A regional education authority buys teaching kits for its technical colleges by open tender. Its drone courses need a self-build quadcopter with a GPS mast. Students assemble it with hand tools and a soldering iron, fly it outdoors by radio and on satellite waypoints, crash it, repair it and pass it on to the next class. Every part that a student can break must be sold as a spare for five years, and bids are compared on kit price.

The colleges already own six-channel 2.4 GHz transmitters and chargers for three-cell lithium packs with XT60 plugs and XH balance leads. The kit must suit both. Each craft is stored in a shelf box with its propellers off. The compass must stay usable while the motors draw full current.

The maker is a model-aircraft firm with a small machine shop, assembly benches and a test cage. Its regular suppliers cover circuit boards, castings, plastics moulding, foam and rubber cutting, turned and milled parts, sheet metal, composites, plating and 3D printing.

| Target or limit | Value |
|---|---|
| Volume | 5,000 kits a year |
| Distance between opposite motors | 450 mm |
| Take-off mass without payload | 1,200 g at most |
| Payload, strapped on at the nose | 0.3 kg |
| Supply | 11.1 V |
| Thrust of each rotor at full throttle | 8.5 N |
| Hover without payload | 12 min |
| Storage box, inside; soft leads may be pressed down | 400 × 400 × 300 mm |
| Clearance under the body, for grass | 60 mm |
| Level drop on a hard floor, no damage | 150 mm |
| Weather | dry, 0 to 40 °C |
| Kit price with pack and receiver, no transmitter | 280 euros |

# The design

**What the brief fixes**

At 1.2 kg the craft weighs 11.8 N, or 2.9 N a rotor. With payload it weighs 14.7 N. The payload hangs 69 mm ahead of centre and the rotors stand 159 mm ahead and behind, so each front rotor carries 3.7 + 0.3 = 4.0 N. That is under half of 8.5 N, which leaves thrust for control in a burst. Under the 30 A limit described below, as little as 5.4 N is there, so control with payload has to be tested at that limit. The other load cases are full thrust on an arm, a hard landing and 48 A of supply current.

**1. Rotors and pack**

Neighbouring rotors stand 318 mm apart. A 239 mm propeller leaves 79 mm between tips. At 8.5 N its ideal power is 75 W; an 8-inch propeller would need 88 W.

The motor drives the propeller directly. At 920 rpm/V it gives 0.0104 N m/A, so 0.12 N m at 12 A and 0.15 N m at 15 A, after 0.5 A of idle current. At 8,000 rpm, 75 W is 0.09 N m before blade drag. Full thrust at 12 A therefore needs very good blades, and 15 A is the reserve.

Hovering takes 61 W ideal. At 45% overall efficiency that is about 12 A, and 80% of a 5,000 mAh pack lasts about 20 minutes. A 2,200 mAh pack, even 0.2 kg lighter, lasts about 11 minutes and fails.

**2. Two plates and four equal arms**

Full thrust puts 8.5 × 170 = 1,445 N mm on an arm's root. On one plate, screws 20 mm apart along the arm would carry 71 N. Between two plates 38 mm apart, the moment becomes 38 N in each plate, so I use two, both 2 mm FR4.

Price decides the arm. A tube arm needs clamps and a motor mount. One moulding includes root posts, motor pad and lattice, and one tool makes all 20,000 a year. Two are white and two red, to show heading. The material is PA6-GF30. Where the haunch over the root posts runs out, 86 mm from centre, rails and spine total about 7 mm wide by 8.5 mm deep, and full thrust gives about 14 MPa. Brass inserts take the M2.5 screws, because students will undo them often.

**3. The lower plate is the wiring**

A harness would need a many-way splice in every kit. The plate is needed anyway, so its copper is to carry plus and minus to a pair of lands at each arm. That copper isn't in the model yet: its thickness and width have to be worked out for 48 A. Students make ten heavy joints there: eight for the speed controllers and two for the battery.

**4. Pack below, on separate legs**

Between the plates, a 42 mm pack on 4 mm pads would stretch the 38 mm gap to 46 mm. It hangs underneath instead, in a strap through two slots. At full thrust it pulls about 11 N.

The fins under the arm tips protect the arms, but the pack hangs 32 mm lower than they do, so the craft needs legs. Each leg is a separate moulding on two screws, so a broken leg does not cost an arm. In ABS it would yield at 65 N, a drop of about 100 mm. Unfilled PA6, moist from the air, yields at about the same 45 MPa but has a stiffness of 1,000 MPa against 2,300, so it takes 2.3 times the energy. The legs are PA6. The plate's underside stands 144 mm up, so that the pack clears the grass, and the toes reach 150 mm from centre.

**5. A mast that folds**

The battery lands on the lower plate are 15 mm apart. Taken as a long pair at 48 A, they give about 68 µT at a compass on the top plate, more than the earth's field. At 218 mm above the lower plate they give about 3 µT. So the puck stands on a 4 mm carbon rod.

That makes the craft 374 mm high, too tall for the box. A plug-in rod could be lost and would turn the compass. A hinge under a screwed collar keeps both. The folded mast lies 7° right of straight ahead, between the controller and the far left propeller. The puck clears that propeller's disc by about 3.5 mm, so a larger propeller would have to come off first.

**6. Motors that students can open**

A 22 × 12 mm stator sits on a turned aluminium base with two 684 bearings. The bell top and steel flux ring carry fourteen magnets at 0.25 mm air gap. Thrust runs from the shaft through an E-clip and shim into the lower bearing, then through base and four M3 screws into the arm. With the clip off, the bell draws out by hand.

Propeller studs are M6, right-hand on anticlockwise rotors and left-hand on clockwise ones, so drag tightens the nuts. Vents in bell and base let air through; in dry weather the bearing shields are enough.

**7. Electronics and leads**

- Each speed controller lies under its own arm in a shrink sleeve, held by one tie. Three bullet plugs join it to the motor; crossing two reverses the rotor.
- The flight controller sits on 6 mm of foam, 1.5 mm clear of the mast's screw heads. Signal leads rise past the plate's edges.
- The power module measures current and makes 5.3 V. It hangs in its 12 AWG leads, and a tie to the lower plate keeps pull off the plate's joints.
- The puck's cable has a free loop, so the mast can fold while plugged in.

**Making**

- Arms, legs, propellers, controller case and puck shells: injection moulded. Draft is at least 1° on most walls, and slides form the cross openings.
- Plates and electronics: circuit-board supplier.
- Motor bases, bell tops, flux rings, cap nuts, mast swivel, collar and seat: turned. The mast foot is milled.
- Shafts: turned at the ends, hardened and ground.
- Pads: die-cut foam. Heat spreaders: stamped.
- Bought: stator and magnet sets, bearings, inserts, bushes, screws, pack, receiver, connectors, ties and carbon rod.

**Assembly and service**

1. Build the motors at the maker's benches, because their bearings and shafts are pressed in. Then set the inserts and screw each motor to its arm.
2. Press a leg on the lower plate by its pegs, stand the arm on its own pegs, and drive the two shared screws.
3. Tie on the speed controllers, solder their supply leads and plug in the motors.
4. Solder and tie the power module; fit the receiver.
5. Screw on the top plate, with the mast foot under four of its screws.
6. Fit the flight controller, then the mast seat and puck, and plug in.
7. Strap on the pack, check rotation, then unplug it. Propellers go on last.

A leg comes off with two screws. An arm lifts out once the top plate is off, its two lower screws are out and its speed controller is untied and unplugged.

**Check against the brief**

| Target | Verdict |
|---|---|
| 5,000 a year | Not shown: one arm tool and one leg tool serve all four corners, but the bench hours for 20,000 motors a year have to be worked out |
| 450 mm | Met: 2 × 225 mm |
| 1,200 g | To be tested; estimate 1,165 g, which leaves 35 g for the fuse, its mount and the lower plate's copper |
| 0.3 kg payload | To be tested; 4.0 N of 8.5 N on the front rotors, or of as little as 5.4 N once the 30 A limit holds |
| 11.1 V | Met: three cells, XT60 and XH |
| Colleges' transmitters | To be tested; six-channel 2.4 GHz receiver, radio protocol to be agreed |
| Compass usable at full current | To be tested; estimate 3 µT from the battery lands |
| 8.5 N thrust | To be tested; may need more than 12 A. The 30 A limit allows it only in a short burst, then about 6.2 N a rotor, or 5.4 N if full thrust takes 15 A. Held thrust thus misses 8.5 N: the power module must be made to carry full current, or you must tell us that a burst is enough |
| 12 min hover | To be tested; estimate 20 min |
| Box | Met: 358 mm square; 263 mm high with the controller tie's tail uncut |
| 60 mm clearance | Met under the body: pack strap at 95 mm, battery leads near 78 mm; the receiver's soft aerials hang behind it to 35 mm |
| 150 mm drop | To be tested; estimate 230 mm before a leg yields: 100 mm in ABS × 2.3 for PA6. Test the leg screws' inserts and the plates in the same drop |
| Dry, 0 to 40 °C | To be tested |
| Satellite waypoints | To be tested in flight, with the controller's software |
| Spares for five years | Not shown; a spares list and five-year supply, bought parts included, have to be agreed with the suppliers |
| 280 euros | Not costed; served by shared arm and leg tools and by the plate as wiring. The whole kit must be priced before we bid |

Weak spots I accept, save where a change is named:

- A leg pushed inward is estimated to yield at only 23 N. Legs are the cheap spare.
- Peak current of 4 × 15 = 60 A equals the XT60's rating.
- A short in the battery supply could start a fire, and the plug is the only isolator. The plus lead needs an 80 A fuse at the XT60; the 60 A peak is 75% of that and won't blow it and drop the craft. This need is missed: the model has no fuse. About 20 g hung loose in the lead would swing in a crash, so a mount on the frame has to be worked out, with the way of both battery leads past the pack and the leg.
- The sleeved power module may pass 120 °C if full current is held in still, hot air. The pack allows about six minutes of that. So the flight controller is set to hold the current to 30 A after a short burst, its length to be tested: the 80 °C rise over 40 °C air becomes 80 × (30/48)² = 31 °C, and the XT60 is spared too.
- The folded mast passes the controller by only 1 to 2 mm.

We won't release the kit until the fuse and the lower plate's copper are in, the burst's length has been tested and set, and the whole craft has passed your 150 mm drop.

design.py (build123d, millimetres) builds the pieces and their assembly, and ends with product, the parts list, where each made piece names the folder of its shop programs. Its other words: bodies: what moves as one, the first standing still; joins: how the copies of a body hold; joints: a tree, each at 0 in the pose drawn; stops: copies that meet at the end of a range; cables: drawn only; order: each copy with the way it comes from, and how far; show: about six seconds of the product at work; yearly: how many are made in a year; spec: the ratings, loads, sizes and flows of such a product; drives: what moves each axis; tools: tool points with their payload; balances: it walks, flies, swims or balances; tolerances: datums, sizes and fits that matter, by piece. Part 1 of 3:

FILE: design.py
"""450 mm X quadcopter with a folding GPS mast."""
import math
from functools import cache

from build123d import *


# ---------------------------------------------------------------- frame
MOTOR_R = 225  # from the craft's centre to each rotor axis
ARM_ANGLES = (45, 135, 225, 315)  # far right, far left, near left, near right
BLADE_ANGLES = (145, 46, 151, 29)
LEG_H, PLATE_T, ARM_H = 144, 2, 38
FLOOR_Z = LEG_H + PLATE_T  # upper face of the lower plate
ARM_Z = FLOOR_Z + ARM_H  # upper face of the arms
DECK_Z = ARM_Z + PLATE_T  # upper face of the top plate
DRAFT = 1
LEAN = math.tan(math.radians(DRAFT))
TOP_SCREWS = [(56.6, 12), (56.6, -12), (36.3, 8), (36.3, -8)]  # along and across an arm
LOW_SCREWS = [(55, 10.25), (55, -10.25)]
SCREW_HOLE = 3  # for M2.5
INSERT_KNURL_D, INSERT_MELT, INSERT_L, INSERT_HOLE_L = 3.9, 0.4, 4, 5  # M2.5 heat-set insert; its hole is smaller than its knurl by the melt
INSERT_HOLE_D = INSERT_KNURL_D - INSERT_MELT
PEG_D, PEG_HOLE, PEG_H, PEG_LEAD = 2, 2.1, 1.8, 0.4  # pegs locate arms and legs in the lower plate
ARM_PEGS, LEG_PEGS = [(57.4, 13.1), (57.4, -13.1)], [(51.5, 13), (51.5, -13)]
CRUSH_D, CRUSH_RIB = 2.4, 0.5  # over four crush ribs on a leg's pegs, which hold it on the plate until it is screwed

TOP_CORNER, TOP_HOLLOW_R, TOP_CORNER_R, TOP_BORE = (55.4, 32.6), 85, 2, 30
TOP_SLOTS = [(23.3, 32, 10), (40, 30, 6)]  # distance from the centre, length, width
TOP_ARM_SLOT = (44, 22, 10)
TOP_SPARE_HOLE = (32.5, 3.5)

LOW_L, LOW_W, LOW_SIDE, TAB_W, TAB_ROOT, TAB_CHAMFER = 180, 118, 54, 56, 58, 5
LOW_SIDE_R, TAB_ROOT_R = 16, 5
LOW_WINDOW, SIDE_WINDOW_X, END_WINDOW_Y = (33, 12), 47.5, 44.5
ARM_WINDOW = (48.3, 11)
TAB_SLOT, TAB_SLOT_AT = (30, 4.5), (17.5, 69)
SLOT_W, INNER_SLOT_X, INNER_SLOT_L, MIDDLE_SLOT_L = 3, 9.5, 27, 37
STRAP_SLOT_X, STRAP_SLOT_L = 22.5, 23  # over the pack's sides and its middle: drawn to 15 N, the strap lifts with 27 N, where the pack weighs 11 N at full thrust
ESC_PAD, FEED_PAD = (36.5, 7.5), (36, 7.5)  # solder pads: distance from the centre, half spacing

# ---------------------------------------------------------------- arm
ROOT_X, TONGUE_W, TONGUE_T, TONGUE_R, SHOULDER_X, ROOT_W = 31, 23.5, 6, 5, 50, 31
ROOT_EYE_X, ROOT_EYE = 45, (10, 6.5)
WAIST_X, WAIST_W, BEAM_T = 126, 24, 8.5
PAD_D, PAD_T, DISH_D, DISH_H = 40, 6, 35, 2.5
LEAD_WAY_W, LEAD_WAY_L = 10, 23.5
PAD_BORE, PAD_VENT_D, PAD_VENT_R, PAD_DIMPLE_H = 10, 8, 12.7, 1.2
MOTOR_HOLES = [(pitch / 2 * math.cos(math.radians(a)), pitch / 2 * math.sin(math.radians(a)))
               for pitch, a in ((16, 45), (19, 135), (16, 225), (19, 315))]  # standard 16 x 19 M3 motor face
MOTOR_HOLE_D = 3.2
SCREW_SEAT_D, SCREW_SEAT_H = 6, 0.5  # under the motor screws' heads: they keep the tips 1 mm from the windings
LATTICE_X, NODE_X, NODE_PITCH, NODES = (67.5, 199), 68.5, 29, 5
RAIL_W, SPINE_W, RIB_W, RIB_R, LATTICE_H = 2.5, 2.3, 1.9, 0.6, 18
POST_X, POST_KNEE, HAUNCH_X, POST_R, KNEE_R = (51, 60), (61.5, -25), 86, 2.5, 15
ARCH_W, ARCH_Z, ARCH_R = 12.4, -10.5, 4.5
POST_CORE = (3.3, 30)  # cores the posts above their inserts
ARM_CORES = [((61, 0), 9, 11.6), ((64, 10.3), 4.6, 4.2), ((64, -10.3), 4.6, 4.2), ((204, 11), 5, 7.5), ((204, -11), 5, 7.5)]  # pockets from below: place, length, width
ARM_SKIN = 3  # over the pockets
SHOULDER_CORE, SHOULDER_CORE_SIZE = (50.8, 9.6), (4, 6)  # under the top plate
FIN_T, FIN_H, FIN_X, FIN_TOE_X, FIN_R = 5.6, 53.5, (206, 243), 222.5, 4
FIN_WINDOWS = [[(212.5, -7.5), (236.5, -7.5), (230.3, -23.5), (212.5, -16.5)],
               [(212.5, -22.5), (225.5, -27.7), (225.5, -33), (219, -47.5), (212.5, -47.5)]]
FIN_EYE, FIN_EYE_D, FIN_WINDOW_R = (229, -28.3), 2.6, 2
SIDE_R = ((MOTOR_R - WAIST_X) ** 2 + (WAIST_W / 2) ** 2 - (PAD_D / 2) ** 2) / (PAD_D - WAIST_W)  # the flank is tangent to the pad
MOTOR_Z = ARM_Z - DISH_H

# ---------------------------------------------------------------- leg
LEG_W, LEG_WEB = 9.6, 1.8
LEG_INSIDE = [(57.5, 134), (61.3, 129.3), (101, 109), (126, 69), (137.5, 0)]  # ends of tangent arcs, from the heel down
LEG_TOE = [(150, 0), (150, 1.8)]
LEG_OUTSIDE = [(144.5, 5), (132, 77), (110, 117.5), (106.5, 120.6)]  # from the toe up to the knee
LEG_BAYS = [
    ((65.3, 135.6), 4.4, (77.4, 129.9), 3.2, 150),
    ((86.8, 125), 2.7, (100.8, 116.3), 2.7, 150)]
LEG_POCKETS = [
    ((107.8, 110.5), 2.8, (124.8, 84), 2, 120),
    ((127.9, 76.4), 1.9, (136.3, 46.5), 2, 250),
    ((137.5, 40.4), 2.2, (141.1, 5), 1.8, 330)]
LEG_NOTCH, LEG_NOTCH_SIZE = (85.3, 133.3), (2, 3.6)
FLANGE_X, FLANGE_W, FLANGE_T, FLANGE_DRAFT = (49, 62), 30, 4.6, 0.6
KEEL_END, KEEL_CORE_X, KEEL_CORE = (59, 130.6), 55, (6, 3.6, 5.5)  # the heel runs in between the screws as a keel, cored from above
GUSSET_X, GUSSET_H = (58.6, 60.8), 11  # braces the flange from the heel
BUSH_D, BUSH_BORE, BUSH_L, BUSH_RIM, BUSH_HOLE = 4, 2.7, 4.5, (6.5, 0.6), 3.96  # takes the screw's preload through the flange

# ---------------------------------------------------------------- motor 2212, 920 rpm/V, heights from its mounting face
BASE_D, BASE_H, BASE_CHAMFER = 27.6, 4.5, 1
TUBE_D, TUBE_H, TUBE_BORE, STATOR_SEAT_D = 11, 20.7, 7.8, 12.4
BASE_VENT_D, BASE_VENT_R = 4.5, 10
TUNNEL_W, TUNNEL_H, TUNNEL_X, TUNNEL_R = 8, 3.2, (-11.3, -7.3), 1.6  # the leads drop through a window and leave under the base's rim, which clamps their boot on the arm
BEARING_D, BEARING_BORE, BEARING_W, BEARING_SEAT = 9, 4, 4, 8.99  # 684 in an N7 seat
STATOR_D, STACK_H, STACK_Z, TEETH, TOOTH_W, YOKE_D, COIL_END = 22, 12, 6.7, 12, 1.8, 13, 1.5
GLUE = 0.03
MAGNETS, MAGNET_ARC, AIR_GAP = 14, 20, 0.25
COMB_D, COMB_H, COMB_GAP = 25.7, 1.5, 4.6  # teeth on the bell top that space the magnets
BELL_D, RING_BORE, RING_Z, RING_TOP = 27.9, 25.9, 5, 20.2
PRESS = 0.06
BELL_RECESS_D, BELL_UNDER, BELL_RIM, BELL_CROWN, SEAT_D, SEAT_Z = 24, 21.2, (13.2, 22), 25, 11, 28
STUD_D, STUD_PITCH, STUD_L, RELIEF_D, RELIEF_L = 6, 1, 9, 4.7, 1.6  # M6 propeller thread
VENTS, VENT_R, SPOKE_W, VENT_CORNER = 5, (6.5, 11.9), 2.4, 1.6
SHAFT_Z, JOURNAL_D, SHAFT_PRESS_D, SHAFT_NOSE, LEAD_IN = (-2.4, 26.4), 3.99, 4.025, 0.9, 0.3  # it slides in the bearings, and is pressed home on the flat floor of its hole
BOW_D, BOW_T, BOW_FREE = 6, 0.1, 0.8  # curved spring washer, fitted at 0.5: it takes up the stack's 0.15 either way and preloads the bearings
SHIM_D, SHIM_T, CLIP_GROOVE_D, CLIP_D, CLIP_T, CLIP_PLAY = 5.5, 0.5, 3.2, 7, 0.6, 0.05  # DIN 6799
BOOT_X, BOOT_SECTION, BOOT_WALL = (-19, -11), (7.9, TUNNEL_H), 0.45

# ---------------------------------------------------------------- propeller 9.4 x 5, heights from the top of its hub
HUB_H, HUB_D, HUB_FOOT_D, HUB_PARTING = 9.5, 15.3, 12.6, -3.3
BLADE = [  # radius; y and z of the leading edge; y and z of the trailing edge; thickness
    (0, 4.2, -3.3, -4.8, -3.3, 4.2),
    (7, 4.2, -2.6, -6, -4.2, 4.2),
    (13, 4.8, -1.9, -9, -6.8, 3.6),
    (20, 6.4, -1.6, -13.5, -9.8, 3),
    (27, 8.2, -1.4, -18, -12.2, 2.6),
    (34, 8.8, -1.3, -19.6, -12.5, 2.4),
    (50, 7.8, -1.3, -16.8, -9.9, 2.1),
    (70, 6.6, -1.6, -13.3, -7.4, 1.8),
    (95, 5.5, -2.3, -9.2, -5.9, 1.5),
    (116, 4.7, -3.3, -5.9, -5.3, 1.2),
    (119.5, 3.3, -3.7, -4.2, -5.1, 1.1)]
BLADE_STATIONS, CAMBER, NOSE_LAND, TAIL_LAND = 26, 0.04, 0.95, 0.9  # the edges are as thick as the mould needs to fill
CAP_D, CAP_H = 15, 7.7
CAP_SHANK_D, CAP_GROOVE_D, CAP_GROOVE_Z = 8.4, 7.6, (-3, -1)  # the hub is moulded into its knurl and groove
GATE_Y, GATE_D, GATE_DIMPLE = (HUB_FOOT_D + CAP_SHANK_D) / 4, 2, 0.6  # under the hub, midway between the blades so that both fill alike: the sprue is drilled off here
CAP_THREAD_L, CAP_HOLE_L, CAP_TAP_DRILL = 10.5, 13, 5
HUB_Z = SEAT_Z + HUB_H
ROTOR_THRUST = 8.5  # newtons at full throttle, 8,000 rpm; hovering takes 2.8

# ---------------------------------------------------------------- speed controller, heights from the underside of its board
ESC_X, ESC_BOARD, ESC_T = 133, (40, 23), 1.6
FET, FET_X, PHASE_PITCH = (6, 5, 1), (3.5, 11.5), 7.5
GAP_PAD_T, SPREADER, SPREADER_T, SPREADER_R = 0.5, (19, 22), 1, 1.5
SPREADER_X = sum(FET_X) / 2
SLEEVE_T, SLEEVE_X, SLEEVE_UNDER, SLEEVE_NECK, SLEEVE_GRIP = 0.4, (-33, 22), 3.6, (19, 2.6), 0.06
ESC_CAP, ESC_CAP_Z, ESC_CAP_PITCH = (6.3, 11), 0.9, 2.5
ESC_FEED, ESC_PHASE_X, ESC_SIGNAL = (-16.5, 7), 17, (-17.5, 6)  # solder pads
SIGNAL_PITCH, PACK_VOLTS, MOTOR_AMPS = 1.25, 11.1, 12
PHASE_D, BULLET_D, BULLET_X, BULLET_PIN, PLUG_L = 2.6, 5.4, (26, 37), (3.5, 7), 8
ESC_TOP = ESC_T + FET[2] + GAP_PAD_T + SPREADER_T
ESC_Z = ARM_Z - BEAM_T - SLEEVE_T - ESC_TOP
TIE_W, TIE_T, TIE_HEAD, ESC_TIE_X = 3.6, 1.1, (5.6, 6, 4.4), 141.5

# ---------------------------------------------------------------- flight controller, heights from the underside of its case
FC_AT, FC_PAD = (1.5, -7), (30, 56, 6)  # the pad holds the case 1.5 clear of the screw heads
FC_W, FC_L, FC_H, FC_R, FC_WALL, FC_SKIN, FC_DRAFT = 44.5, 70.5, 13.5, 4, 1.4, 1.1, 1.5
FC_BOARD, FC_BOARD_R, FC_BOARD_T, FC_BOARD_Z = (40.8, 66.8), 2.5, 1.2, 3.1
FC_SPLIT = FC_BOARD_Z + FC_BOARD_T
FC_SCREWS, FC_POST, FC_PILOT_L = (34.6, 60.6), 6, 4.9
FC_STEP_X, FC_STEP_Z, FC_MOUTH, MOUTH_DRAFT = (12.4, 13.6), 10.4, (21.8, FC_H - FC_SKIN - FC_SPLIT), 3
FC_ROOF_R, FC_POST_R = FC_SKIN / 2, 1  # inside the lid, along its roof and beside its posts
PITCH, CHANNELS, HEADER_Y, SERVO_PLUG_L = 2.54, 8, 30.5, 14  # 0.1 inch servo headers
POST, CONTACT = 0.64, 0.6  # square pin, and the sprung contact that grips it
PLUG_GRIP = 0.04  # of a plug in its socket
AUX_AT, AUX_PINS = (-15.4, -3), 12
SOCKETS, SOCKET_WAYS = [(17, 20.5), (17, -20.5)], 6  # puck, power module
PORTS = [((-15.4, -23.5), 5), ((6.5, -18), 4)]  # spare sockets, lying across: place and ways of the telemetry port and the I2C port
SOCKET_W, SOCKET_H, SOCKET_ENDS, SOCKET_PITCH = 3.6, 4.7, 3.35, 1.25
USB_Y, USB_MOUTH, USB_SILL = -5.6, (11.8, 4.9), 2.2  # lets the body of a micro-B plug in, above and below the seam
FC_LIGHTS, FC_LIGHT_D = [(5, 13.4), (5, 16.2), (5, 19)], 1.8
FC_RESET, FC_RESET_D = (16.5, -12.4), 3  # the reset button is pressed with a pen, through its hole
BARO_AT, BARO_FOAM = (-5, -16), (9, 9)
TAP_D, TAP_L, TAP_CLEAR, TAP_PILOT, TAP_WELL, TAP_FLOOR = 2.2, 6.5, 2.4, 1.75, 4.7, 0.9  # the screws grip two diameters
FC_TIE_Y = 2
FC_Z = DECK_Z + FC_PAD[2]

# ---------------------------------------------------------------- mast, heights from the top plate
MAST_R = 44.4  # where the lines through one arm's four screws cross
MAST_XY = -MAST_R / math.sqrt(2)
FOOT_T, FOOT_ARM_W, FOOT_FILLET, FOOT_HOLE = 2, 6.6, 3.2, 2.8
PEDESTAL_D, PIVOT_Z, TONGUE_D, FORK_D, FORK_H, FORK_LEAD, HINGE_PLAY = 12.4, 13, 5, 10, 4.4, 0.4, 0.15  # hinge inside the collar
TONGUE_Z, FORK_TOP = PIVOT_Z - TONGUE_D / 2, PIVOT_Z + FORK_H
PEDESTAL_Z = TONGUE_Z - HINGE_PLAY
FOLD = (round(-math.degrees(HINGE_PLAY / FORK_H), 1), round(90 + math.degrees(2 * HINGE_PLAY / PEDESTAL_D), 1))  # from the slot's back to its floor
FOLD_AIM = 7  # degrees from +y toward +x: the folded mast lies between the controller and the far left propeller's disc
PIN_D, PIN_L, PIN_SEAT_D, PIN_RUN_D = 2, 8, 1.98, 2.05
SWIVEL_D, SWIVEL_PITCH, SWIVEL_Z, SWIVEL_NOSE = 10, 0.75, (19.5, 30.5), 1
COLLAR_D, COLLAR_KNEE, COLLAR_TOP, COLLAR_TOP_D = 15, 17.5, 29.5, 11.2
SKIRT_BORE, SKIRT_TOP = 10.2, 17.8
COLLAR_TURNS, COLLAR_OFF_TURNS = 13, 22  # turns that free the hinge, and that take the collar off its thread
ROD_D, ROD_L, ROD_HOLE, ROD_GRIP = 4, 146, 4.1, 7.5
GRUB, GRUB_L, GRUB_Z, SEAT_GRUB_Z = 2.5, 2, 27, 5  # the lower set screw ends under the roots of the swivel's thread, which the collar runs over
DISC_D, DISC_T, CONE_D, CONE_H = 40, 2, (7.5, 11.5), 8.5
ROD_Z = SWIVEL_Z[1] - ROD_GRIP
MAST_SEAT_Z = ROD_Z + ROD_L - ROD_GRIP
PUCK_PAD = (30, 1)
PUCK_Z = MAST_SEAT_Z + CONE_H + DISC_T + PUCK_PAD[1]

# ---------------------------------------------------------------- puck, heights from its underside
PUCK_D, PUCK_H, PUCK_SPLIT, PUCK_WALL, PUCK_FLAT_D, PUCK_CROWN_D = 54, 15, 6.5, 1.5, 38, 30
SCALLOP_AT, SCALLOP_R, SCALLOP_H = 75, 54, 0.45
LIP_D, LIP_H, LIP_PLAY = (48.6, 50.8), 1.2, 0.2
GPS_D, GPS_T, GPS_FLAT, GPS_SCREW_R = 44, 1.2, 17.5, 18.5
GPS_SEAT_Z = PUCK_SPLIT - GPS_T - TAP_FLOOR
GPS_LAND_Y, GPS_LAND_PITCH = -15.1, 1.8  # for the cable's cores
PATCH, PUCK_PILOT_L = (25, 4), 6.4
GPS_CABLE_D, GPS_BOOT_D, SPOUT_D, SPOUT_Y = 4.4, 5.4, 8.4, 28
CABLE_GRIP_D, CABLE_GRIP_L = 4, 1.2  # the rib at the outlet's mouth that squeezes the cable

# ---------------------------------------------------------------- receiver, battery and power module
RX_AT, RX, RX_PAD, RX_WALL, RX_BAY, RX_TIE_Y = (-2, -83.5), (26, 47, 14.5), (22, 26, 1), 1, (8, 7), -76
RX_PAD_Y, RX_CHANNELS = -74, 6
AERIALS = [[(-7, -107, 152), (-5.5, -118, 149), (-2.5, -128, 140), (-3.2, -140, 117.5), (-14.4, -148, 93.4), (-35, -158, 35)],
           [(6, -107, 152), (4.5, -118, 148), (1.5, -129, 137), (-1.5, -143, 113), (-7.9, -146, 90.5), (-26.5, -154, 46)]]
PACK, PACK_Y, PACK_SEAM, PACK_WALL = (46, 145, 42), -10, 18, 1.2
CELL = (42, 130, 11)
BALANCE, BALANCE_Z, BALANCE_PITCH = (12.4, 7, 5.8), 23.2, 2.5  # XH 4-way port for a balancing charger
PACK_PAD, PACK_PAD_Y = (28, 16, 4), (-60, 29)  # toward the ends of the pack
PACK_Z = LEG_H - PACK_PAD[2] - PACK[2]
STRAP_W, STRAP_T, STRAP_BITE = 20, 1.3, 0.15  # drawn tight, the fabric is squeezed on the slots' edges
XT60, XT60_AT, XT60_PITCH = (8, 15.6, 12), (30, -46, 110), 7.2
MAIN_D, FEED_TIE_ANGLE = 3.8, 50  # the 12 AWG leads; a tie binds them slantwise to the lower plate's edge
FEED_TIE_X = (SIDE_WINDOW_X + LOW_WINDOW[1] / 2 + LOW_W / 2) / 2
PM_BOARD, PM_T, PM_SOCKET_AT = (23, 20), 1.6, (2.5, -7.2)
GH_SOCKET, GH_PLUG, GH_DEPTH, GH_FLOOR = (10.75, 4.1, 4.25), (8.75, 5.7, 2.6), 3.4, 0.7  # JST GH, six ways, side entry
PM_SLEEVE_Y, PM_SLIT_Y = (-11, 11.5), (-4.5, 9.5)  # clear; the leads to the plate leave by a slit in its side
PM_PLANE = Plane((119.5, 0, 137), x_dir=(0.66, 0.36, 0.66), z_dir=Vector(0.66, 0.36, 0.66).cross(Vector(-0.5, 0.1, 0.76)))
PM_PADS = {"in +": (8.4, 5), "in -": (0, -6), "out +": (-7.7, 6.8), "out -": (-7.7, -1.6)}  # on its back; the plus leads end at the two ends of the shunts

FOAM_R = 2  # corners of the foam pads

UP, DOWN = (Align.CENTER, Align.CENTER, Align.MIN), (Align.CENTER, Align.CENTER, Align.MAX)


def polar(r, degrees):
    return r * math.cos(math.radians(degrees)), r * math.sin(math.radians(degrees))


def turned(points):
    """A solid of revolution about z from its half section (r, z)."""
    with BuildPart() as body:
        with BuildSketch(Plane.XZ):
            Polygon(*points, align=None)
        revolve(axis=Axis.Z)
    return body.part


def drafted(sketch, way, angle=DRAFT):
    """The sketch extruded by the vector way, with sides that lean in by the draft angle."""
    way, solids = Vector(way), []
    for face in sketch.faces():
        prism = Solid.extrude(face, way)
        sides = [f for f in prism.faces() if abs(f.normal_at().dot(way.normalized())) < 0.5]
        solids.append(prism.draft(sides, Plane(face.center(), z_dir=way), angle))
    return solids


def peg(ribs=0):
    """A locating peg with a lead-in, standing on z = 0."""
    r, straight = PEG_D / 2, PEG_H - PEG_LEAD
    with BuildPart() as body:
        add(turned([(0, 0), (r, 0), (r - PEG_H * LEAN, straight), (r - PEG_LEAD, PEG_H), (0, PEG_H)]))
        if ribs:
            with BuildPart(mode=Mode.PRIVATE) as rib:
                with BuildSketch(Plane.XZ):
                    Polygon((0, 0), (CRUSH_D / 2, 0), (CRUSH_D / 2 - PEG_H * LEAN, straight - PEG_LEAD), (r - PEG_LEAD, straight), (0, straight), align=None)
                extrude(amount=CRUSH_RIB / 2, both=True)
            with PolarLocations(0, ribs):
                add(rib.part)
    return body.part


def arcs(points, way):
    """A chain of tangent arcs through the points; it sets out along way."""
    chain = []
    for start, end in zip(points, points[1:]):
        chain.append(Edge.make_tangent_arc(start, chain[-1] % 1 if chain else way, end))
    return chain


# ================================================================ plates
def top_plate_face():
    x, y = TOP_CORNER
    with BuildSketch() as face:
        Polygon((x, y), (y, x), (-y, x), (-x, y), (-x, -y), (-y, -x), (y, -x), (x, -y), align=None)
        with PolarLocations(x + math.sqrt(TOP_HOLLOW_R ** 2 - y ** 2), 4):
            Circle(TOP_HOLLOW_R, mode=Mode.SUBTRACT)
        fillet(face.vertices(), TOP_CORNER_R)
        Circle(TOP_BORE / 2, mode=Mode.SUBTRACT)
        for distance, length, width in TOP_SLOTS:
            with PolarLocations(distance, 4):
                SlotOverall(length, width, rotation=90, mode=Mode.SUBTRACT)
        with PolarLocations(TOP_ARM_SLOT[0], 4, 45):
            SlotOverall(*TOP_ARM_SLOT[1:], mode=Mode.SUBTRACT)
        with PolarLocations(TOP_SPARE_HOLE[0], 4):
            Circle(TOP_SPARE_HOLE[1] / 2, mode=Mode.SUBTRACT)
        with PolarLocations(0, 4, 45), Locations(*TOP_SCREWS):
            Circle(SCREW_HOLE / 2, mode=Mode.SUBTRACT)
    return face.sketch


def make_top_plate():
    with BuildPart() as plate:
        extrude(top_plate_face(), PLATE_T, dir=(0, 0, 1))
    return plate.part


def make_lower_plate():
    quarter = [(LOW_W / 2, LOW_SIDE / 2), (TAB_W / 2, TAB_ROOT), (TAB_W / 2, LOW_L / 2 - TAB_CHAMFER), (TAB_W / 2 - TAB_CHAMFER, LOW_L / 2)]
    half = quarter + [(-x, y) for x, y in quarter[::-1]]
    with BuildPart() as plate:
        with BuildSketch() as face:
            Polygon(*half, *[(-x, -y) for x, y in half], align=None)
            fillet([v for v in face.vertices() if abs(v.X) > LOW_W / 2 - 1], LOW_SIDE_R)
            fillet([v for v in face.vertices() if abs(abs(v.Y) - TAB_ROOT) < 0.1], TAB_ROOT_R)
            with PolarLocations(SIDE_WINDOW_X, 2):
                RectangleRounded(*LOW_WINDOW, 2.5, rotation=90, mode=Mode.SUBTRACT)
            with PolarLocations(END_WINDOW_Y, 2, 90):
                RectangleRounded(*LOW_WINDOW, 2, rotation=90, mode=Mode.SUBTRACT)
            with PolarLocations(ARM_WINDOW[0], 4, 45):
                RectangleRounded(ARM_WINDOW[1], ARM_WINDOW[1], 1, mode=Mode.SUBTRACT)
            with GridLocations(2 * TAB_SLOT_AT[0], 2 * TAB_SLOT_AT[1], 2, 2):
                SlotOverall(*TAB_SLOT, rotation=90, mode=Mode.SUBTRACT)
            with GridLocations(2 * INNER_SLOT_X, 0, 2, 1):
                SlotOverall(INNER_SLOT_L, SLOT_W, rotation=90, mode=Mode.SUBTRACT)
            SlotOverall(MIDDLE_SLOT_L, SLOT_W, rotation=90, mode=Mode.SUBTRACT)
            with Locations((0, PACK_Y)), GridLocations(2 * STRAP_SLOT_X, 0, 2, 1):
                SlotOverall(STRAP_SLOT_L, SLOT_W, rotation=90, mode=Mode.SUBTRACT)
            with PolarLocations(0, 4, 45):
                with Locations(*LOW_SCREWS):
                    Circle(SCREW_HOLE / 2, mode=Mode.SUBTRACT)
                with Locations(*ARM_PEGS, *LEG_PEGS):
                    Circle(PEG_HOLE / 2, mode=Mode.SUBTRACT)
        extrude(amount=PLATE_T)
    return plate.part


# ================================================================ arm: x from the craft's centre, top face at z = 0
def half_width(x):
    return WAIST_W / 2 + SIDE_R - math.sqrt(SIDE_R ** 2 - (x - WAIST_X) ** 2)


def arm_plan():
    flank_x = WAIST_X - math.sqrt(SIDE_R ** 2 - (SIDE_R + (WAIST_W - ROOT_W) / 2) ** 2)
    pad_x = MOTOR_R - (MOTOR_R - WAIST_X) * (PAD_D / 2) / (SIDE_R + PAD_D / 2)
    with BuildSketch() as plan:
        with BuildLine():
            Polyline((ROOT_X, 0), (ROOT_X, TONGUE_W / 2), (SHOULDER_X - 2, TONGUE_W / 2), (SHOULDER_X + 1, ROOT_W / 2), (flank_x, ROOT_W / 2))
            ThreePointArc((flank_x, ROOT_W / 2), (WAIST_X, WAIST_W / 2), (pad_x, half_width(pad_x)))
            ThreePointArc((pad_x, half_width(pad_x)), Vector(MOTOR_R, 0) + polar(PAD_D / 2, 45), (MOTOR_R + PAD_D / 2, 0))
            mirror(about=Plane.XZ)
        make_face()
        fillet([v for v in plan.vertices() if v.X < ROOT_X + 1 and abs(v.Y) > 1], TONGUE_R)
        fillet([v for v in plan.vertices() if abs(v.X - SHOULDER_X - 1) < 0.1], 3)
    return plan.sketch


def lattice_windows():
    """The openings between rails, spine and diagonal ribs, where they are widest."""
    slack = LATTICE_H * LEAN
    x0, x1 = LATTICE_X[0] - slack, LATTICE_X[1] + slack
    with BuildSketch() as windows:
        with Locations((x0, SPINE_W / 2 - slack)):
            Rectangle(x1 - x0, PAD_D / 2, align=Align.MIN)
        with Locations((WAIST_X, WAIST_W / 2 + SIDE_R)):
            Circle(SIDE_R + RAIL_W - slack, mode=Mode.SUBTRACT)
        for node in (NODE_X + k * NODE_PITCH for k in range(NODES)):
            for rail_x in (node - NODE_PITCH / 2 + 0.5, node + NODE_PITCH / 2 - 0.5):
                if rail_x > x0:
                    run, rise = rail_x - node, half_width(rail_x) - RAIL_W / 2
                    with Locations((node + run / 2, rise / 2)):
                        Rectangle(math.hypot(run, rise) + 2, RIB_W - 2 * slack, rotation=math.degrees(math.atan2(rise, run)), mode=Mode.SUBTRACT)
        offset(amount=-RIB_R - slack, kind=Kind.INTERSECTION)
        offset(amount=RIB_R + slack)
        mirror(about=Plane.XZ)
    return windows.sketch


@cache
def fin_openings():
    """The fin's windows and eye; they widen toward +y."""
    with BuildPart() as openings:
        with BuildSketch(Plane.XZ.offset(-FIN_T / 2), mode=Mode.PRIVATE) as shapes:
            for window in FIN_WINDOWS:
                Polygon(*window[::-1], align=None)
            fillet(shapes.vertices(), FIN_WINDOW_R)
            with Locations(FIN_EYE):
                Circle(FIN_EYE_D / 2)
        add(drafted(shapes.sketch, (0, -FIN_T, 0), 2 * DRAFT))
    return openings.part


@cache
def arm_hollows():
    """What opens to the arm's top face: motor dish, lead way, pad holes, insert holes and shoulder cores."""
    with BuildPart() as hollows:
        with BuildSketch(mode=Mode.PRIVATE) as dish:
            with Locations((MOTOR_R, 0)):
                Circle(DISH_D / 2)
                Rectangle(LEAD_WAY_L, LEAD_WAY_W, align=(Align.MAX, Align.CENTER))
        add(drafted(dish.sketch, (0, 0, -DISH_H), 5 * DRAFT))
        with Locations((MOTOR_R, 0, -DISH_H)):
            with PolarLocations(PAD_VENT_R, 2, 90):
                Cone(PAD_VENT_D / 2 - 0.1, PAD_VENT_D / 2, PAD_T - DISH_H, align=DOWN)
            with Locations((PAD_VENT_R, 0)):
                Cone(PAD_VENT_D / 2 - 0.3, PAD_VENT_D / 2, PAD_DIMPLE_H, align=DOWN)
            Cone(PAD_BORE / 2 - 0.1, PAD_BORE / 2, PAD_T - DISH_H, align=DOWN)
            with Locations(*MOTOR_HOLES):
                Cylinder(MOTOR_HOLE_D / 2, PAD_T + SCREW_SEAT_H - DISH_H, align=DOWN)
        with Locations(*TOP_SCREWS):
            Cylinder(INSERT_HOLE_D / 2, INSERT_HOLE_L, align=DOWN)
        with Locations((SHOULDER_CORE[0], 0)), GridLocations(0, 2 * SHOULDER_CORE[1], 1, 2):
            Cone(SHOULDER_CORE_SIZE[0] / 2 - 0.3, SHOULDER_CORE_SIZE[0] / 2, SHOULDER_CORE_SIZE[1], align=DOWN)
    return hollows.part


def arm_posts():
    """The two root posts with their haunch; their corners are rounded, and the roundings run out into the beam."""
    back, top = POST_X[0] - 0.5, 0.3 - BEAM_T
    with BuildPart() as posts:
        with BuildSketch(Plane.XZ) as side:
            with BuildLine():
                TangentArc((HAUNCH_X, top), POST_KNEE, tangent=(-1, 0))
                Polyline(POST_KNEE, (POST_X[1], -ARM_H), (POST_X[0], -ARM_H), (back, 0), (HAUNCH_X, 0), (HAUNCH_X, top))
            make_face()
            fillet(side.vertices().sort_by_distance(POST_KNEE)[0], KNEE_R)
        extrude(amount=PAD_D, both=True)
        with BuildSketch(Plane.YZ):
            Trapezoid(ROOT_W, ARM_H, 90 - DRAFT, rotation=180, align=(Align.CENTER, Align.MIN))
        extrude(amount=HAUNCH_X, mode=Mode.INTERSECT)
        fillet([e for e in posts.edges() if abs(e.center().Y) > ARCH_W and -ARM_H + 1 < e.center().Z < top], POST_R)
    return posts.part


@cache
def make_arm():
    far = MOTOR_R + PAD_D
    with BuildPart() as arm:
        with BuildSketch(Plane.XZ):  # side view: tongue, beam and pad
            with BuildLine():
                Polyline((POST_X[0] - 6.5, -TONGUE_T), (0, -TONGUE_T), (0, 1), (far, 1), (far, -PAD_T), (FIN_X[0] + 3, -PAD_T), (FIN_X[0] - 3, -BEAM_T), (POST_X[1], -BEAM_T),
                         (POST_X[0] + 1, -TONGUE_T - 7.5))
                TangentArc((POST_X[0] - 6.5, -TONGUE_T), (POST_X[0] + 1, -TONGUE_T - 7.5), tangent=(1, 0))
            make_face()
        extrude(amount=PAD_D, both=True)
        add(arm_posts())
        add(drafted(arm_plan(), (0, 0, -ARM_H)), mode=Mode.INTERSECT)
        with BuildSketch(Plane.YZ) as arch:  # the way for the leads between the two posts
            with Locations((0, ARCH_Z)):
                Trapezoid(ARCH_W + 2 * ARM_H * LEAN, ARM_H, 90 - DRAFT, align=(Align.CENTER, Align.MAX))
            fillet(arch.vertices().group_by(Axis.Y)[-1], ARCH_R)
        extrude(amount=HAUNCH_X, mode=Mode.SUBTRACT)
        add(drafted(Plane.XY.offset(-LATTICE_H) * lattice_windows(), (0, 0, LATTICE_H + 0.1)), mode=Mode.SUBTRACT)
        with BuildSketch(Plane.XY.offset(0.1)), Locations((ROOT_EYE_X, 0)):
            Ellipse(*ROOT_EYE)
        with BuildSketch(Plane.XY.offset(ARCH_Z - ARCH_R - 1)), Locations((ROOT_EYE_X, 0)):
            Ellipse(ROOT_EYE[0] + 0.3, ROOT_EYE[1] + 0.3)
        loft(ruled=True, mode=Mode.SUBTRACT)
        for place, length, width in ARM_CORES:
            with BuildSketch(Plane.XY.offset(POST_KNEE[1] - 1), mode=Mode.PRIVATE) as pocket, Locations(place):
                RectangleRounded(length, width, 1.5)
            add(drafted(pocket.sketch, (0, 0, 1 - POST_KNEE[1] - ARM_SKIN)), mode=Mode.SUBTRACT)
        with Locations((0, 0, -ARM_H)), Locations(*LOW_SCREWS):
            Cylinder(INSERT_HOLE_D / 2, INSERT_HOLE_L, align=UP, mode=Mode.SUBTRACT)
            Cone(POST_CORE[0] / 2, POST_CORE[0] / 2 - 0.35, POST_CORE[1], align=UP, mode=Mode.SUBTRACT)
        with Locations(*[Location((x, y, -ARM_H), (180, 0, 0)) for x, y in ARM_PEGS]):
            add(peg())
        with BuildPart():  # tip fin
            with BuildSketch(Plane.XZ) as fin:
                Polygon((FIN_X[0], 1 - PAD_T), (FIN_X[0] + 1, -FIN_H), (FIN_TOE_X, -FIN_H), (FIN_X[1], 1 - PAD_T), align=None)
                fillet(fin.vertices().group_by(Axis.Y)[0], FIN_R)
            extrude(amount=FIN_T, both=True)
            with BuildSketch(Plane.YZ):
                thin = FIN_T / 2 - 0.75
                Polygon((-FIN_T / 2, 1 - PAD_T), (-thin, -FIN_H - 1), (thin, -FIN_H - 1), (FIN_T / 2, 1 - PAD_T), align=None)
            extrude(amount=far, mode=Mode.INTERSECT)
            add(fin_openings(), mode=Mode.SUBTRACT)
        with Locations((MOTOR_R, 0, -PAD_T)), Locations(*MOTOR_HOLES):
            Cone(SCREW_SEAT_D / 2 - 0.1, SCREW_SEAT_D / 2, SCREW_SEAT_H, align=DOWN)
        add(arm_hollows(), mode=Mode.SUBTRACT)
        with Locations((MOTOR_R, 0, -PAD_T)):  # the shaft's opening runs on through the fin's top bar
            Cone(PAD_BORE / 2 - 0.2, PAD_BORE / 2 - 0.1, 3, align=DOWN, mode=Mode.SUBTRACT)
    return arm.part


# ================================================================ leg: x from the craft's centre, z from the floor
def leg_profile():
    inside, outside = arcs(LEG_INSIDE, (0, -1)), arcs(LEG_OUTSIDE, (-LEAN, 1))
    knee, thigh = outside[-1] @ 1, outside[-1] % 1
    with BuildSketch() as profile:
        with BuildLine():
            add(inside + outside)
            Polyline(LEG_INSIDE[-1], *LEG_TOE, LEG_OUTSIDE[0])
            Polyline(knee, knee + thigh * ((LEG_H + 1 - knee.Y) / thigh.Y), (LEG_INSIDE[0][0], LEG_H + 1), LEG_INSIDE[0])
        make_face()
        Polygon((FLANGE_X[0] + 0.5, LEG_H + 1), (FLANGE_X[0] + 0.5, LEG_H - FLANGE_T), KEEL_END, (GUSSET_X[1], KEEL_END[1] + 2), (GUSSET_X[1], LEG_H + 1), align=None)
    return profile.sketch


def leg_bay(start, r0, end, r1, run):
    """A curved slot that tapers from one round end to the other."""
    a, b = Vector(start), Vector(end)
    way, bow = (b - a).normalized(), math.degrees(math.asin((b - a).length / 2 / run))
    taper = math.degrees(math.asin((r0 - r1) / (b - a).length))
    rim = lambda centre, r, degrees: centre + way.rotate(Axis.Z, degrees) * r
    with BuildSketch() as bay:
        with BuildLine():
            near = ThreePointArc(rim(a, r0, bow + taper - 90), rim(a, r0, 180), rim(a, r0, bow - taper + 90))
            far = ThreePointArc(rim(b, r1, 90 - bow - taper), rim(b, r1, 0), rim(b, r1, taper - bow - 90))
            TangentArc(near @ 1, far @ 0, tangent=near % 1)
            TangentArc(far @ 1, near @ 0, tangent=far % 1)
        make_face()
    return bay.sketch


@cache
def leg_hollows():
    """What opens to the flange's top face: the holes for the bushes and the keel's core."""
    with BuildPart() as hollows:
        with Locations((0, 0, LEG_H)), Locations(*LOW_SCREWS):
            Cylinder(BUSH_HOLE / 2, FLANGE_T + 0.5, align=DOWN)
        with BuildSketch(Plane.XY.offset(LEG_H), mode=Mode.PRIVATE) as core, Locations((KEEL_CORE_X, 0)):
            RectangleRounded(*KEEL_CORE[:2], 1)
        add(drafted(core.sketch, (0, 0, -KEEL_CORE[2]), 2 * DRAFT))
    return hollows.part


@cache
def make_leg():
    with BuildSketch(Plane.XZ) as flange, Locations((FLANGE_X[0], LEG_H - FLANGE_T)):  # bears on the plate, under the arm's posts
        Rectangle(FLANGE_X[1] - FLANGE_X[0], FLANGE_T + 1, align=Align.MIN)
    with BuildSketch() as notch, Locations(LEG_NOTCH):  # for a cable tie
        SlotOverall(*LEG_NOTCH_SIZE[::-1], rotation=60)
    with BuildPart() as gusset:
        for y, inset, height in ((LEG_W / 2 - 0.5, 0, GUSSET_H), (FLANGE_W / 2 - 1, 0.2, FLANGE_T - 0.4)):
            with BuildSketch(Plane.XZ.offset(y)), Locations((GUSSET_X[0] + inset, LEG_H - height)):
                Rectangle(GUSSET_X[1] - GUSSET_X[0] - 2 * inset, height, align=Align.MIN)
        loft(ruled=True)
    flank = Plane.XZ.offset(LEG_W / 2)
    with BuildPart() as leg:
        add(drafted(Plane.XZ * leg_profile(), (0, -LEG_W / 2, 0)))
        add(drafted(flange.sketch, (0, -FLANGE_W / 2, 0), FLANGE_DRAFT))
        add(gusset.part)
        for opening in (*(leg_bay(*bay) for bay in LEG_BAYS), notch.sketch):
            add(drafted(flank * opening, (0, LEG_W / 2, 0)), mode=Mode.SUBTRACT)
        for pocket in LEG_POCKETS:
            add(drafted(flank * leg_bay(*pocket), (0, (LEG_W - LEG_WEB) / 2, 0)), mode=Mode.SUBTRACT)
        split(bisect_by=Plane.XY.offset(LEG_H), keep=Keep.BOTTOM)
        mirror(about=Plane.XZ)
        add(leg_hollows(), mode=Mode.SUBTRACT)
        with Locations((0, 0, LEG_H)), Locations(*LEG_PEGS):
            add(peg(ribs=4))
    return leg.part


def make_leg_bush():
    (rim, t), r, bore = BUSH_RIM, BUSH_D / 2, BUSH_BORE / 2
    with BuildPart() as bush:
        add(turned([(bore, -t), (rim / 2, -t), (rim / 2, 0), (r, 0), (r, BUSH_L - 0.15), (r - 0.15, BUSH_L), (bore, BUSH_L)]))
    return bush.part


# ================================================================ motor
def make_motor_base():
    r, seat, edge = BASE_D / 2, BEARING_SEAT / 2, LEAD_IN
    with BuildPart() as base:
        add(turned([(seat + edge, 0), (r - BASE_CHAMFER, 0), (r, BASE_CHAMFER), (r, BASE_H), (STATOR_SEAT_D / 2, BASE_H), (STATOR_SEAT_D / 2, STACK_Z),
                    (TUBE_D / 2 - GLUE, STACK_Z), (TUBE_D / 2 - GLUE, TUBE_H - 0.3), (TUBE_D / 2 - GLUE - 0.3, TUBE_H), (seat + edge, TUBE_H), (seat, TUBE_H - edge),
                    (seat, TUBE_H - BEARING_W), (TUBE_BORE / 2, TUBE_H - BEARING_W), (TUBE_BORE / 2, BEARING_W), (seat, BEARING_W), (seat, edge)]))
        with Locations(*MOTOR_HOLES):
            Cylinder(1.5, BASE_H, align=UP, mode=Mode.SUBTRACT)  # M3
        with PolarLocations(BASE_VENT_R, 3, -90, 270):
            Cylinder(BASE_VENT_D / 2, BASE_H, align=UP, mode=Mode.SUBTRACT)
        for length, height in ((r, TUNNEL_H), (TUNNEL_X[1] - TUNNEL_X[0], BASE_H)):  # tunnel and window for the leads
            with BuildSketch(), Locations((TUNNEL_X[1], 0)):
                RectangleRounded(length, TUNNEL_W, TUNNEL_R, align=(Align.MAX, Align.CENTER))
            extrude(amount=height, mode=Mode.SUBTRACT)
    return base.part


@cache
def make_stator_core():
    with BuildPart() as core:
        with BuildSketch(Plane.XY.offset(STACK_Z)):
            Circle(STATOR_D / 2)
            Circle(STATOR_D / 2 - 0.7, mode=Mode.SUBTRACT)
            with PolarLocations(STATOR_D / 2, TEETH, 180 / TEETH):
                Rectangle(3, 1.3, mode=Mode.SUBTRACT)  # winding slots
            with PolarLocations(0, TEETH):
                Rectangle(STATOR_D / 2 - 0.4, TOOTH_W, align=(Align.MIN, Align.CENTER))
            Circle(YOKE_D / 2)
            Circle(TUBE_D / 2, mode=Mode.SUBTRACT)
        extrude(amount=STACK_H)
    return core.part


def make_windings():
    inner, outer, middle = YOKE_D / 2 + 0.1, STATOR_D / 2 - 1.1, STACK_Z + STACK_H / 2
    with BuildPart() as coil:
        for r, end in ((inner, COIL_END - 0.4), (outer, COIL_END)):
            width = 2 * r * math.tan(math.pi / TEETH) - 0.3
            with BuildSketch(Plane.YZ.offset(r)), Locations((0, middle)):
                RectangleRounded(width, STACK_H + 2 * end, 0.42 * width)
        loft(ruled=True)
        with Locations((0, 0, middle)):
            Box(STATOR_D, TOOTH_W, STACK_H, mode=Mode.SUBTRACT)
    with BuildPart() as windings:
        with PolarLocations(0, TEETH):
            add(coil.part)
        add(turned([(7, BASE_H + 0.5), (7.8, BASE_H + 0.5), (7.8, STACK_Z - 0.6), (7, STACK_Z - 0.6)]))  # the wires from coil to coil
    return windings.part


def make_lead_boot():
    with BuildPart() as boot:
        with BuildSketch(Plane.YZ.offset(BOOT_X[0])), Locations((0, TUNNEL_H / 2)):
            SlotOverall(*BOOT_SECTION)
            SlotOverall(*(v - 2 * BOOT_WALL for v in BOOT_SECTION), mode=Mode.SUBTRACT)
        extrude(amount=BOOT_X[1] - BOOT_X[0])
    return boot.part


def vent_faces():
    with BuildSketch() as vents:
        Circle(VENT_R[1])
        Circle(VENT_R[0], mode=Mode.SUBTRACT)
        with PolarLocations(0, VENTS):
            Rectangle(BELL_D, SPOKE_W, align=(Align.MIN, Align.CENTER), mode=Mode.SUBTRACT)
        fillet(vents.vertices(), VENT_CORNER)
    return vents.sketch


def make_bell_top():
    """Its stud is cut right-hand for the anticlockwise rotors and left-hand for the clockwise ones."""
    spigot, foot, tip, hole = (RING_BORE + PRESS) / 2, STACK_Z + STACK_H, SEAT_Z + STUD_L, BEARING_BORE / 2
    with BuildPart() as bell:
        add(turned([(0, SHAFT_Z[1]), (hole, SHAFT_Z[1]), (hole, BELL_UNDER + LEAD_IN), (hole + LEAD_IN, BELL_UNDER), (BELL_RECESS_D / 2, BELL_UNDER), (BELL_RECESS_D / 2, foot - COMB_H),
                    (COMB_D / 2, foot - COMB_H), (COMB_D / 2, foot), (spigot, foot + LEAD_IN), (spigot, RING_TOP), (BELL_D / 2, RING_TOP), (BELL_D / 2, BELL_UNDER), BELL_RIM,
                    (SEAT_D / 2, BELL_CROWN), (SEAT_D / 2, SEAT_Z), (RELIEF_D / 2, SEAT_Z), (RELIEF_D / 2, SEAT_Z + RELIEF_L), (STUD_D / 2, SEAT_Z + RELIEF_L),
                    (STUD_D / 2, tip - 0.7), (STUD_D / 2 - 0.7, tip), (0, tip)]))
        extrude(Plane.XY.offset(BELL_UNDER) * vent_faces(), SEAT_Z - BELL_UNDER, mode=Mode.SUBTRACT)
        with Locations((0, 0, foot)), PolarLocations(COMB_D / 2, MAGNETS):  # a gap in the comb for the end of each magnet
            Box(COMB_GAP, COMB_GAP, COMB_H, align=DOWN, mode=Mode.SUBTRACT)
    return bell.part


def make_flux_ring():
    r, bore, edge = BELL_D / 2, RING_BORE / 2, 0.2
    with BuildPart() as ring:
        add(turned([(bore, RING_Z), (r, RING_Z), (r, RING_TOP - edge), (r - edge, RING_TOP), (bore + edge, RING_TOP), (bore, RING_TOP - edge)]))
    return ring.part


def make_magnet():
    with BuildPart() as magnet:
        with BuildSketch(Plane.XZ.rotated((0, 0, -MAGNET_ARC / 2))), Locations((STATOR_D / 2 + AIR_GAP, STACK_Z)):
            Rectangle((RING_BORE - STATOR_D) / 2 - AIR_GAP - GLUE, STACK_H, align=Align.MIN)
        revolve(axis=Axis.Z, revolution_arc=MAGNET_ARC)
    return magnet.part


def make_shaft():
    (z0, z1), r, head, groove = SHAFT_Z, JOURNAL_D / 2, SHAFT_PRESS_D / 2, -SHIM_T - CLIP_T
    with BuildPart() as shaft:
        add(turned([(0, z0), (r - 0.3, z0), (r, z0 + 0.3), (r, groove), (CLIP_GROOVE_D / 2, groove), (CLIP_GROOVE_D / 2, CLIP_PLAY - SHIM_T), (r, CLIP_PLAY - SHIM_T),
                    (r, BELL_UNDER), (head, BELL_UNDER), (head, z1 - SHAFT_NOSE), (head - LEAD_IN, z1), (0, z1)]))
    return shaft.part


def make_bearing_inner():
    with BuildPart() as ring:
        Cylinder(2.8, BEARING_W, align=UP)
        Hole(BEARING_BORE / 2)
    return ring.part


def make_bearing_outer():
    r, w = BEARING_D / 2, BEARING_W
    with BuildPart() as ring:  # with its shields
        add(turned([(2.9, 0.3), (3.85, 0.3), (3.85, 0), (r, 0), (r, w), (3.85, w), (3.85, w - 0.3), (2.9, w - 0.3)]))
    return ring.part


def make_shim():
    with BuildPart() as shim:
        Cylinder(SHIM_D / 2, SHIM_T, align=UP)
        Hole(BEARING_BORE / 2 + 0.03)
    return shim.part


def make_spring_washer():
    """At its free height: the bell top presses it down on the upper bearing's inner ring."""
    with BuildPart() as washer:
        with BuildSketch(Plane.XZ):
            with BuildLine():
                under = ThreePointArc((-BOW_D / 2, BOW_FREE - BOW_T), (0, 0), (BOW_D / 2, BOW_FREE - BOW_T))
                over = ThreePointArc((-BOW_D / 2, BOW_FREE), (0, BOW_T), (BOW_D / 2, BOW_FREE))
                Line(under @ 0, over @ 0)
                Line(under @ 1, over @ 1)
            make_face()
        extrude(amount=BOW_D, both=True)
        Cylinder(BOW_D / 2 - 0.01, 3 * BOW_FREE, mode=Mode.INTERSECT)
        Cylinder(BEARING_BORE / 2 + 0.05, 3 * BOW_FREE, mode=Mode.SUBTRACT)
    return washer.part


def make_clip():
    with BuildPart() as clip:
        with BuildSketch():
            Circle(CLIP_D / 2)
            Circle(CLIP_GROOVE_D / 2, mode=Mode.SUBTRACT)
            Polygon((0, -1.35), (1, -1.35), (4, -2), (4, 2), (1, 1.35), (0, 1.35), align=None, mode=Mode.SUBTRACT)
        extrude(amount=CLIP_T)
    return clip.part


# ================================================================ propeller
def blade_row(r):
    """The blade's sizes at radius r, on a curve through its rows that never overshoots them."""
    rates = [[(v - u) / (b[0] - a[0]) for u, v in zip(a, b)] for a, b in zip(BLADE, BLADE[1:])]
    slopes = [rates[0], *([2 * p * q / (p + q) if p * q > 0 else 0 for p, q in zip(a, b)] for a, b in zip(rates, rates[1:])), rates[-1]]
    k = max(i for i, row in enumerate(BLADE[:-1]) if row[0] <= r)
    h = BLADE[k + 1][0] - BLADE[k][0]
    t = (r - BLADE[k][0]) / h
    return [(1 + 2 * t) * (1 - t) ** 2 * a + t * (1 - t) ** 2 * h * p + t * t * (3 - 2 * t) * b + t * t * (t - 1) * h * q
            for a, b, p, q in zip(BLADE[k], BLADE[k + 1], slopes[k], slopes[k + 1])]

def blade_line(r, side):
    """Upper face (1), camber line (0) or lower face (-1) of the aerofoil at radius r, from nose to tail."""
    _, y0, z0, y1, z1, thick = blade_row(r)
    chord = [0, 0.04, 0.12, 0.25, 0.4, 0.6, 0.8, 1]
    full = [0, 0.42, 0.78, 0.98, 0.98, 0.76, 0.42, 0]
    points = []
    for s, f in zip(chord, full):
        land = NOSE_LAND + (TAIL_LAND - NOSE_LAND) * s
        points.append(Vector(r, y0 + (y1 - y0) * s, z0 + (z1 - z0) * s + 4 * CAMBER * (y0 - y1) * s * (1 - s) + side * (land + (thick - land) * f) / 2))
    return Edge.make_spline(points, parameters=[math.sqrt(s + 0.05) for s in chord])


def blade_radii():
    """Stations that draw closer toward the tip, where the outline turns."""
    return [BLADE[-1][0] * (0.3 * u + 0.7 * math.sin(u * math.pi / 2)) * (0.75 + 0.25 * u) for u in (k / BLADE_STATIONS for k in range(BLADE_STATIONS + 1))]


@cache
def nut_outside():
    r, shank, groove, (low, high) = CAP_D / 2, CAP_SHANK_D / 2, CAP_GROOVE_D / 2, CAP_GROOVE_Z
    with BuildPart() as body:
        with BuildSketch(Plane.XZ):
            with BuildLine():
                Polyline((0, CAP_H), (0, -HUB_H), (shank, -HUB_H), (shank, low), (groove, low), (groove, high), (shank, high), (shank, 0), (r, 0), (r, CAP_H - r))
                RadiusArc((r, CAP_H - r), (0, CAP_H), -r)
            make_face()
        revolve(axis=Axis.Z)
    return body.part


@cache
def make_propeller_ccw():
    sections = []
    for r in blade_radii():
        upper, lower = blade_line(r, 1), blade_line(r, -1)
        sections.append(Wire([upper, Edge.make_line(upper @ 1, lower @ 1), lower, Edge.make_line(lower @ 0, upper @ 0)]))
    with BuildPart() as blade:
        add(Solid.make_loft(sections))
        with Locations((CAP_SHANK_D / 4, 0, 0)):
            Box(CAP_SHANK_D, HUB_D, 2 * HUB_H, align=(Align.MAX, Align.CENTER, Align.CENTER), mode=Mode.SUBTRACT)
    with BuildPart() as propeller:
        with BuildSketch(Plane.XZ):
            with BuildLine():
                Polyline((HUB_FOOT_D / 2, -HUB_H), (0, -HUB_H), (0, 0), (CAP_D / 2, 0), (HUB_D / 2, HUB_PARTING))
                TangentArc((HUB_D / 2, HUB_PARTING), (HUB_FOOT_D / 2, -HUB_H), tangent=(-0.04, -1))
            make_face()
        revolve(axis=Axis.Z)
        with PolarLocations(0, 2):
            add(blade.part)
        add(nut_outside(), mode=Mode.SUBTRACT)
        with Locations((0, GATE_Y, -HUB_H)):
            Cone(GATE_D / 2, 0, GATE_DIMPLE, align=UP, mode=Mode.SUBTRACT)
    return propeller.part


@cache
def make_propeller_cw():
    with BuildPart() as propeller:
        add(mirror(make_propeller_ccw(), Plane.XZ, mode=Mode.PRIVATE))
    return propeller.part


def make_cap_nut():
    """Domed nut, moulded into the propeller's hub; its end bears on the bell top. Tapped right-hand or left-hand like its stud."""
    drill, thread_end, hole_end = CAP_TAP_DRILL / 2, CAP_THREAD_L - HUB_H, CAP_HOLE_L - HUB_H
    with BuildPart() as nut:
        add(nut_outside())
        add(turned([(0, -HUB_H), (STUD_D / 2, -HUB_H), (STUD_D / 2, thread_end), (drill, thread_end), (drill, hole_end), (0, hole_end + 1.5)]), mode=Mode.SUBTRACT)
    return nut.part


# ================================================================ speed controller
def board(width, length, radius, thickness):
    with BuildPart() as blank:
        with BuildSketch():
            RectangleRounded(width, length, radius)
        extrude(amount=thickness)
    return blank.part


def make_esc_board():
    with BuildPart() as pcb:
        add(board(*ESC_BOARD, 1, ESC_T))
    return pcb.part


def make_fet():
    with BuildPart() as fet:
        Box(*FET, align=UP)
    return fet.part


def make_gap_pad():
    with BuildPart() as pad:
        add(board(SPREADER[0] - 3, SPREADER[1] - 1, 1, GAP_PAD_T))
    return pad.part


def make_heat_spreader():
    with BuildPart() as spreader:
        add(board(*SPREADER, SPREADER_R, SPREADER_T))
    return spreader.part


def make_esc_capacitor():
    (d, length), end = ESC_CAP, -ESC_BOARD[0] / 2 - 1
    with BuildPart() as capacitor:
        with Locations(Location((end - length / 2, 0, ESC_CAP_Z), (0, 90, 0))):
            Cylinder(d / 2, length)
        fillet(capacitor.edges().filter_by(GeomType.CIRCLE), 0.5)
        with Locations((end - 0.5, 0, 0)), GridLocations(0, ESC_CAP_PITCH, 1, 2):
            Box(4.5, 0.5, 0.5, align=(Align.MIN, Align.CENTER, Align.MAX))  # leads
    return capacitor.part


def make_esc_sleeve():
    """Shrunk over board and spreader; it draws in over the capacitor and the leads."""
    shoulder, tight = -ESC_BOARD[0] / 2, ESC_BOARD[1] - SLEEVE_GRIP
    rows = [(SLEEVE_X[0], *SLEEVE_NECK), (shoulder - 5, SLEEVE_NECK[0] + 1.5, SLEEVE_NECK[1] + 0.3), (shoulder - 1, tight, SLEEVE_UNDER), (SLEEVE_X[1], tight, SLEEVE_UNDER)]
    with BuildPart() as sleeve:
        for skin, mode in ((SLEEVE_T, Mode.ADD), (0, Mode.SUBTRACT)):
            for x, width, under in rows:
                with BuildSketch(Plane.YZ.offset(x)) as section, Locations((0, (ESC_TOP - under) / 2)):
                    Rectangle(width + 2 * skin, ESC_TOP + under + 2 * skin)
                    fillet(section.vertices().group_by(Axis.Y)[0], 2 + skin)
                    fillet(section.vertices().group_by(Axis.Y)[-1], 0.5 + skin)
            loft(ruled=True, mode=mode)
    return sleeve.part


def make_phase_lead():
    """Short lead with a sleeved 3.5 mm bullet socket, along z."""
    (z0, z1), r, pin = BULLET_X, BULLET_D / 2, BULLET_PIN[0] / 2
    with BuildPart() as lead:
        add(turned([(0, ESC_PHASE_X - 1.5), (PHASE_D / 2, ESC_PHASE_X - 1.5), (PHASE_D / 2, z0 - 2), (r, z0 + 1), (r, z1), (pin, z1), (pin, z1 - BULLET_PIN[1] - 0.5), (0, z1 - BULLET_PIN[1] - 0.5)]))
    return lead.part


def make_bullet_plug():
    z, r, pin = BULLET_X[1], BULLET_D / 2, BULLET_PIN[0] / 2
    with BuildPart() as plug:
        add(turned([(0, z - BULLET_PIN[1]), (pin - 0.5, z - BULLET_PIN[1]), (pin, z - BULLET_PIN[1] + 0.8), (pin, z), (r - 0.2, z), (r - 0.2, z + PLUG_L - 3), (1.4, z + PLUG_L), (0, z + PLUG_L)]))
    return plug.part


# ================================================================ ties and strap
def band(corners, thickness, width):
    """A strap drawn tight round the corners (x, z)."""
    with BuildPart() as loop:
        with BuildSketch(Plane.XZ):
            Polygon(*corners, align=None)
            offset(amount=thickness)
            Polygon(*corners, align=None, mode=Mode.SUBTRACT)
        extrude(amount=width / 2, both=True)
    return loop.part


def cable_tie(corners, head, tail):
    """A closed tie: its loop, its head at (x, z), and the tail that is left standing out to (x, y, z)."""
    start = Vector(head[0], 0, head[1])
    with BuildPart() as tie:
        add(band(corners, TIE_T, TIE_W))
        with Locations(start):
            Box(*TIE_HEAD)
        way = Vector(tail) - start
        with BuildSketch(Plane(start, x_dir=way.cross(Vector(0, 1, 0)), z_dir=way)):
            Rectangle(TIE_T, TIE_W - 0.6)
        extrude(amount=way.length)
    return tie.part


def esc_tie(tail):
    beam, side = half_width(ESC_TIE_X + TIE_W / 2), (ESC_BOARD[1] - SLEEVE_GRIP) / 2 + SLEEVE_T
    under = ESC_Z - ARM_Z - SLEEVE_UNDER - SLEEVE_T
    half = [(side - 1.4, under), (side, under + 1.4), (beam, -BEAM_T), (beam, 0)]
    return cable_tie(half + [(-x, z) for x, z in half[::-1]], (-7, under - TIE_HEAD[2] / 2), tail)


def make_esc_tie_near():
    with BuildPart() as tie:
        add(esc_tie((-8, 0, -31)))
    return tie.part


def make_esc_tie_far_right():
    with BuildPart() as tie:
        add(esc_tie((-34, -28, -20)))
    return tie.part


def make_esc_tie_far_left():
    with BuildPart() as tie:
        add(esc_tie((-4, 22, -55)))
    return tie.part


def make_controller_tie():
    left, right, slot = FC_AT[0] - FC_W / 2, FC_AT[0] + FC_W / 2, TOP_SLOTS[0][0] - TOP_SLOTS[0][2] / 2
    base, top = FC_PAD[2], FC_PAD[2] + FC_H
    corners = [(-slot, -PLATE_T), (slot, -PLATE_T), (right, base), (right, base + FC_STEP_Z), (FC_AT[0] + FC_STEP_X[0], top), (left, top), (left, base)]
    with BuildPart() as tie:
        add(cable_tie(corners, (left - 0.5, top + TIE_HEAD[2] / 2), (-23.5, 0, 77)))
    return tie.part
